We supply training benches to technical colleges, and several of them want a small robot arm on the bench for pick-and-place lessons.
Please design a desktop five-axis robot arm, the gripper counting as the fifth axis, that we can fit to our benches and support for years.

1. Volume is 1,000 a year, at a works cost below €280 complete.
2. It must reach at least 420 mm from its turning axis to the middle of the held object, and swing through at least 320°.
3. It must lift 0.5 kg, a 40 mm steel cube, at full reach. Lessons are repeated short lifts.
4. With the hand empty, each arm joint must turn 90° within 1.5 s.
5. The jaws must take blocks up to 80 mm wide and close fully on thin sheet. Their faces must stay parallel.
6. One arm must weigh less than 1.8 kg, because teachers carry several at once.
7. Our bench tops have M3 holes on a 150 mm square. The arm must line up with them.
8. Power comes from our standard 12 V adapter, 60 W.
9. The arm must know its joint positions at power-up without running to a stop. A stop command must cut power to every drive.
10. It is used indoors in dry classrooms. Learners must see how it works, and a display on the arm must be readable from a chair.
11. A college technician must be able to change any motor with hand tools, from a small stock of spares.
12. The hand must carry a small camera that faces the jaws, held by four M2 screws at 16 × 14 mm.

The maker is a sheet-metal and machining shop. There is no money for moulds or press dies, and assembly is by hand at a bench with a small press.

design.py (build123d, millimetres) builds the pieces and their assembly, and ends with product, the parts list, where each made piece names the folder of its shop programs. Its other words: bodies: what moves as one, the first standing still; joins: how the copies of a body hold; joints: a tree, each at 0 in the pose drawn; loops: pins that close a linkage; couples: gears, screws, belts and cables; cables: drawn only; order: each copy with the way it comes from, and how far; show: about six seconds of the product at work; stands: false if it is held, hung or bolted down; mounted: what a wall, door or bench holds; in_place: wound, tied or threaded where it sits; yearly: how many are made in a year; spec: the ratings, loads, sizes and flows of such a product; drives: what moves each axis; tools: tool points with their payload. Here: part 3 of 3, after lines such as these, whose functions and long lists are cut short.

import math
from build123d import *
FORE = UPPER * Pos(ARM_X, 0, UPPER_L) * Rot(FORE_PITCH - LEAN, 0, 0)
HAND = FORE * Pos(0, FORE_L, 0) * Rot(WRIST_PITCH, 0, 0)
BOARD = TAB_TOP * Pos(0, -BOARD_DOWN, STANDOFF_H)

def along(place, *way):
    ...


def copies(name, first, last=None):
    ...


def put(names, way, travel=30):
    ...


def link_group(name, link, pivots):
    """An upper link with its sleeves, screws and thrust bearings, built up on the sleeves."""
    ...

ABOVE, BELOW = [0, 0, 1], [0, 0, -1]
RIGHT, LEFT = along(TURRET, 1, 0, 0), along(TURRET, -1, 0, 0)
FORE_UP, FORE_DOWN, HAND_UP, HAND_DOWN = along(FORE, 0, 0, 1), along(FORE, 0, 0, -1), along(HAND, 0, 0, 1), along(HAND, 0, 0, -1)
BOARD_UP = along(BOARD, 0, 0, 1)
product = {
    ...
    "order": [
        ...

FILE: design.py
        {"group": "wrist", "steps": [{"put": ["Wrist bracket-1"]}, put(["Clamp saddle-2"], FORE_DOWN), put(copies("Saddle screw", 3, 4), FORE_UP), put(["@servo 4"], along(FORE, 0, 1, 0)),
                                     put(copies("Servo screw", 9, 10), LEFT), put(copies("Servo screw", 11, 12), RIGHT)]},
        {"group": "forearm", "steps": [
            {"put": ["Elbow bracket-1"]}, put(["Clamp saddle-1"], FORE_DOWN), put(copies("Saddle screw", 1, 2), FORE_UP), put(["Servo case-3", "Servo output-3"], FORE_DOWN),
            put(copies("Servo screw", 5, 6), LEFT), put(copies("Servo screw", 7, 8), RIGHT), put(["Forearm tube-1"], along(FORE, 0, 1, 0)), put(["Clamp cap-1"], FORE_DOWN), put(copies("Clamp screw", 1, 2), FORE_DOWN),
            put(["@wrist"], along(FORE, 0, 1, 0)), put(["Clamp cap-2"], FORE_DOWN), put(copies("Clamp screw", 3, 4), FORE_DOWN),
            put(["Damper ring-1"], LEFT), put(["Servo disc-3"], LEFT), put(["Centre screw-2"], LEFT), put(["Elbow shim-1"], LEFT), put(copies("Bus plug", 6, 9), RIGHT)]},
        put(["@forearm"], RIGHT, 40), put(copies("Elbow screw", 1, 4), LEFT), put(["Damper ring-3"], RIGHT), put(["Idler disc-1"], RIGHT),
        # The hand is built upside down, each stack on its sleeve. The pivots are greased, and each lock nut is run down until its pivot has no rock.
        link_group("palm", "Palm plate-1", (1, 2)),
        *[group for k, hand in ((1, "right"), (2, "left")) for group in (link_group(f"{hand} guide", f"Guide link-{k}", (k + 4, k + 6)), link_group(f"{hand} finger", f"Finger-{k}", (k + 2,)))],
        {"group": "hand", "steps": [
            {"put": ["@palm"]}, put(copies("Heel nut", 1, 4), along(HAND, 0, 1, 0), 10), put(["@servo 5"], HAND_UP, 50), put(copies("Servo screw", 13, 16), HAND_DOWN),
            *[step for hand in ("right", "left") for step in (put([f"@{hand} guide"], HAND_UP, 60), put([f"@{hand} finger"], HAND_DOWN))],
            put(copies("Crank", 1, 2), HAND_DOWN), put(copies("Link washer", 1, 8), HAND_DOWN), put(copies("Lock nut", 1, 8), HAND_DOWN),
            put(["Crank gear-1"], HAND_DOWN), put(["Crank gear-2"], HAND_DOWN), put(copies("Gear screw", 1, 8), HAND_DOWN),
            put(["Pinion-1"], HAND_DOWN), put(copies("Pinion screw", 1, 4), HAND_DOWN),
            put(copies("Upper jaw pad", 1, 2), HAND_UP), put(copies("Lower jaw pad", 1, 2), HAND_DOWN), put(copies("Jaw screw", 1, 4), HAND_UP),
            put(["Jaw rubber-1"], LEFT, 20), put(["Jaw rubber-2"], RIGHT, 20),
            put(["Wrist yoke-1"], along(HAND, 0, -1, 0)), put(copies("Yoke screw", 9, 12), along(HAND, 0, -1, 0), 45)]},
        # The yoke rides up the chamfers of both discs, which presses them 0.25 onto their damper rings.
        put(["@hand"], along(HAND, 0, 1, 0), 40), put(["Centre screw-3"], LEFT), put(copies("Yoke screw", 1, 4), LEFT), put(copies("Yoke screw", 5, 8), RIGHT),
        {"group": "board", "steps": [{"put": ["Controller board-1"]}, put(["Bus header-1"], BOARD_UP), put(["Display-1", "Display tail-1"], BOARD_UP)]},
        put(copies("Standoff", 1, 4), BOARD_UP), put(copies("Board nut", 1, 4), along(BOARD, 0, 0, -1), 10), put(["@board"], BOARD_UP), put(copies("Board screw", 1, 4), BOARD_UP),
        put(["Bus plug-1"], BOARD_UP), put(copies("Bus plug", 4, 5), LEFT), put(["Bus plug-10"], HAND_UP),
    ],
    "show": [
        {"move": {"base": -45, "shoulder": -40, "elbow": 12, "wrist": 15}, "seconds": 1.5},
        {"move": {"gripper": 75}, "seconds": 0.7},
        {"move": {"base": 10, "shoulder": -10, "elbow": 35, "wrist": 55}, "seconds": 1.3},
        {"move": {"base": 60, "shoulder": -48, "elbow": 25, "wrist": 15}, "seconds": 1.4},
        {"move": {"gripper": 0}, "seconds": 0.6},
        {"move": {"base": 0, "shoulder": 0, "elbow": 0, "wrist": 0}, "seconds": 1.3},
    ],
    # It stands free when drawn in, but stretched out it would tip: for work it is screwed to the table through the points of the base plate.
    "stands": False, "mounted": ["Base plate-1"],
    "spec": {"grams": 1300, "volts": 12, "watts": 60, "mates": [["Base plate-1", "holes 150"]],
             "loads": [{"on": pad, "newtons": 2.5, "way": BELOW} for pad in copies("Upper jaw pad", 1, 2)]},
}
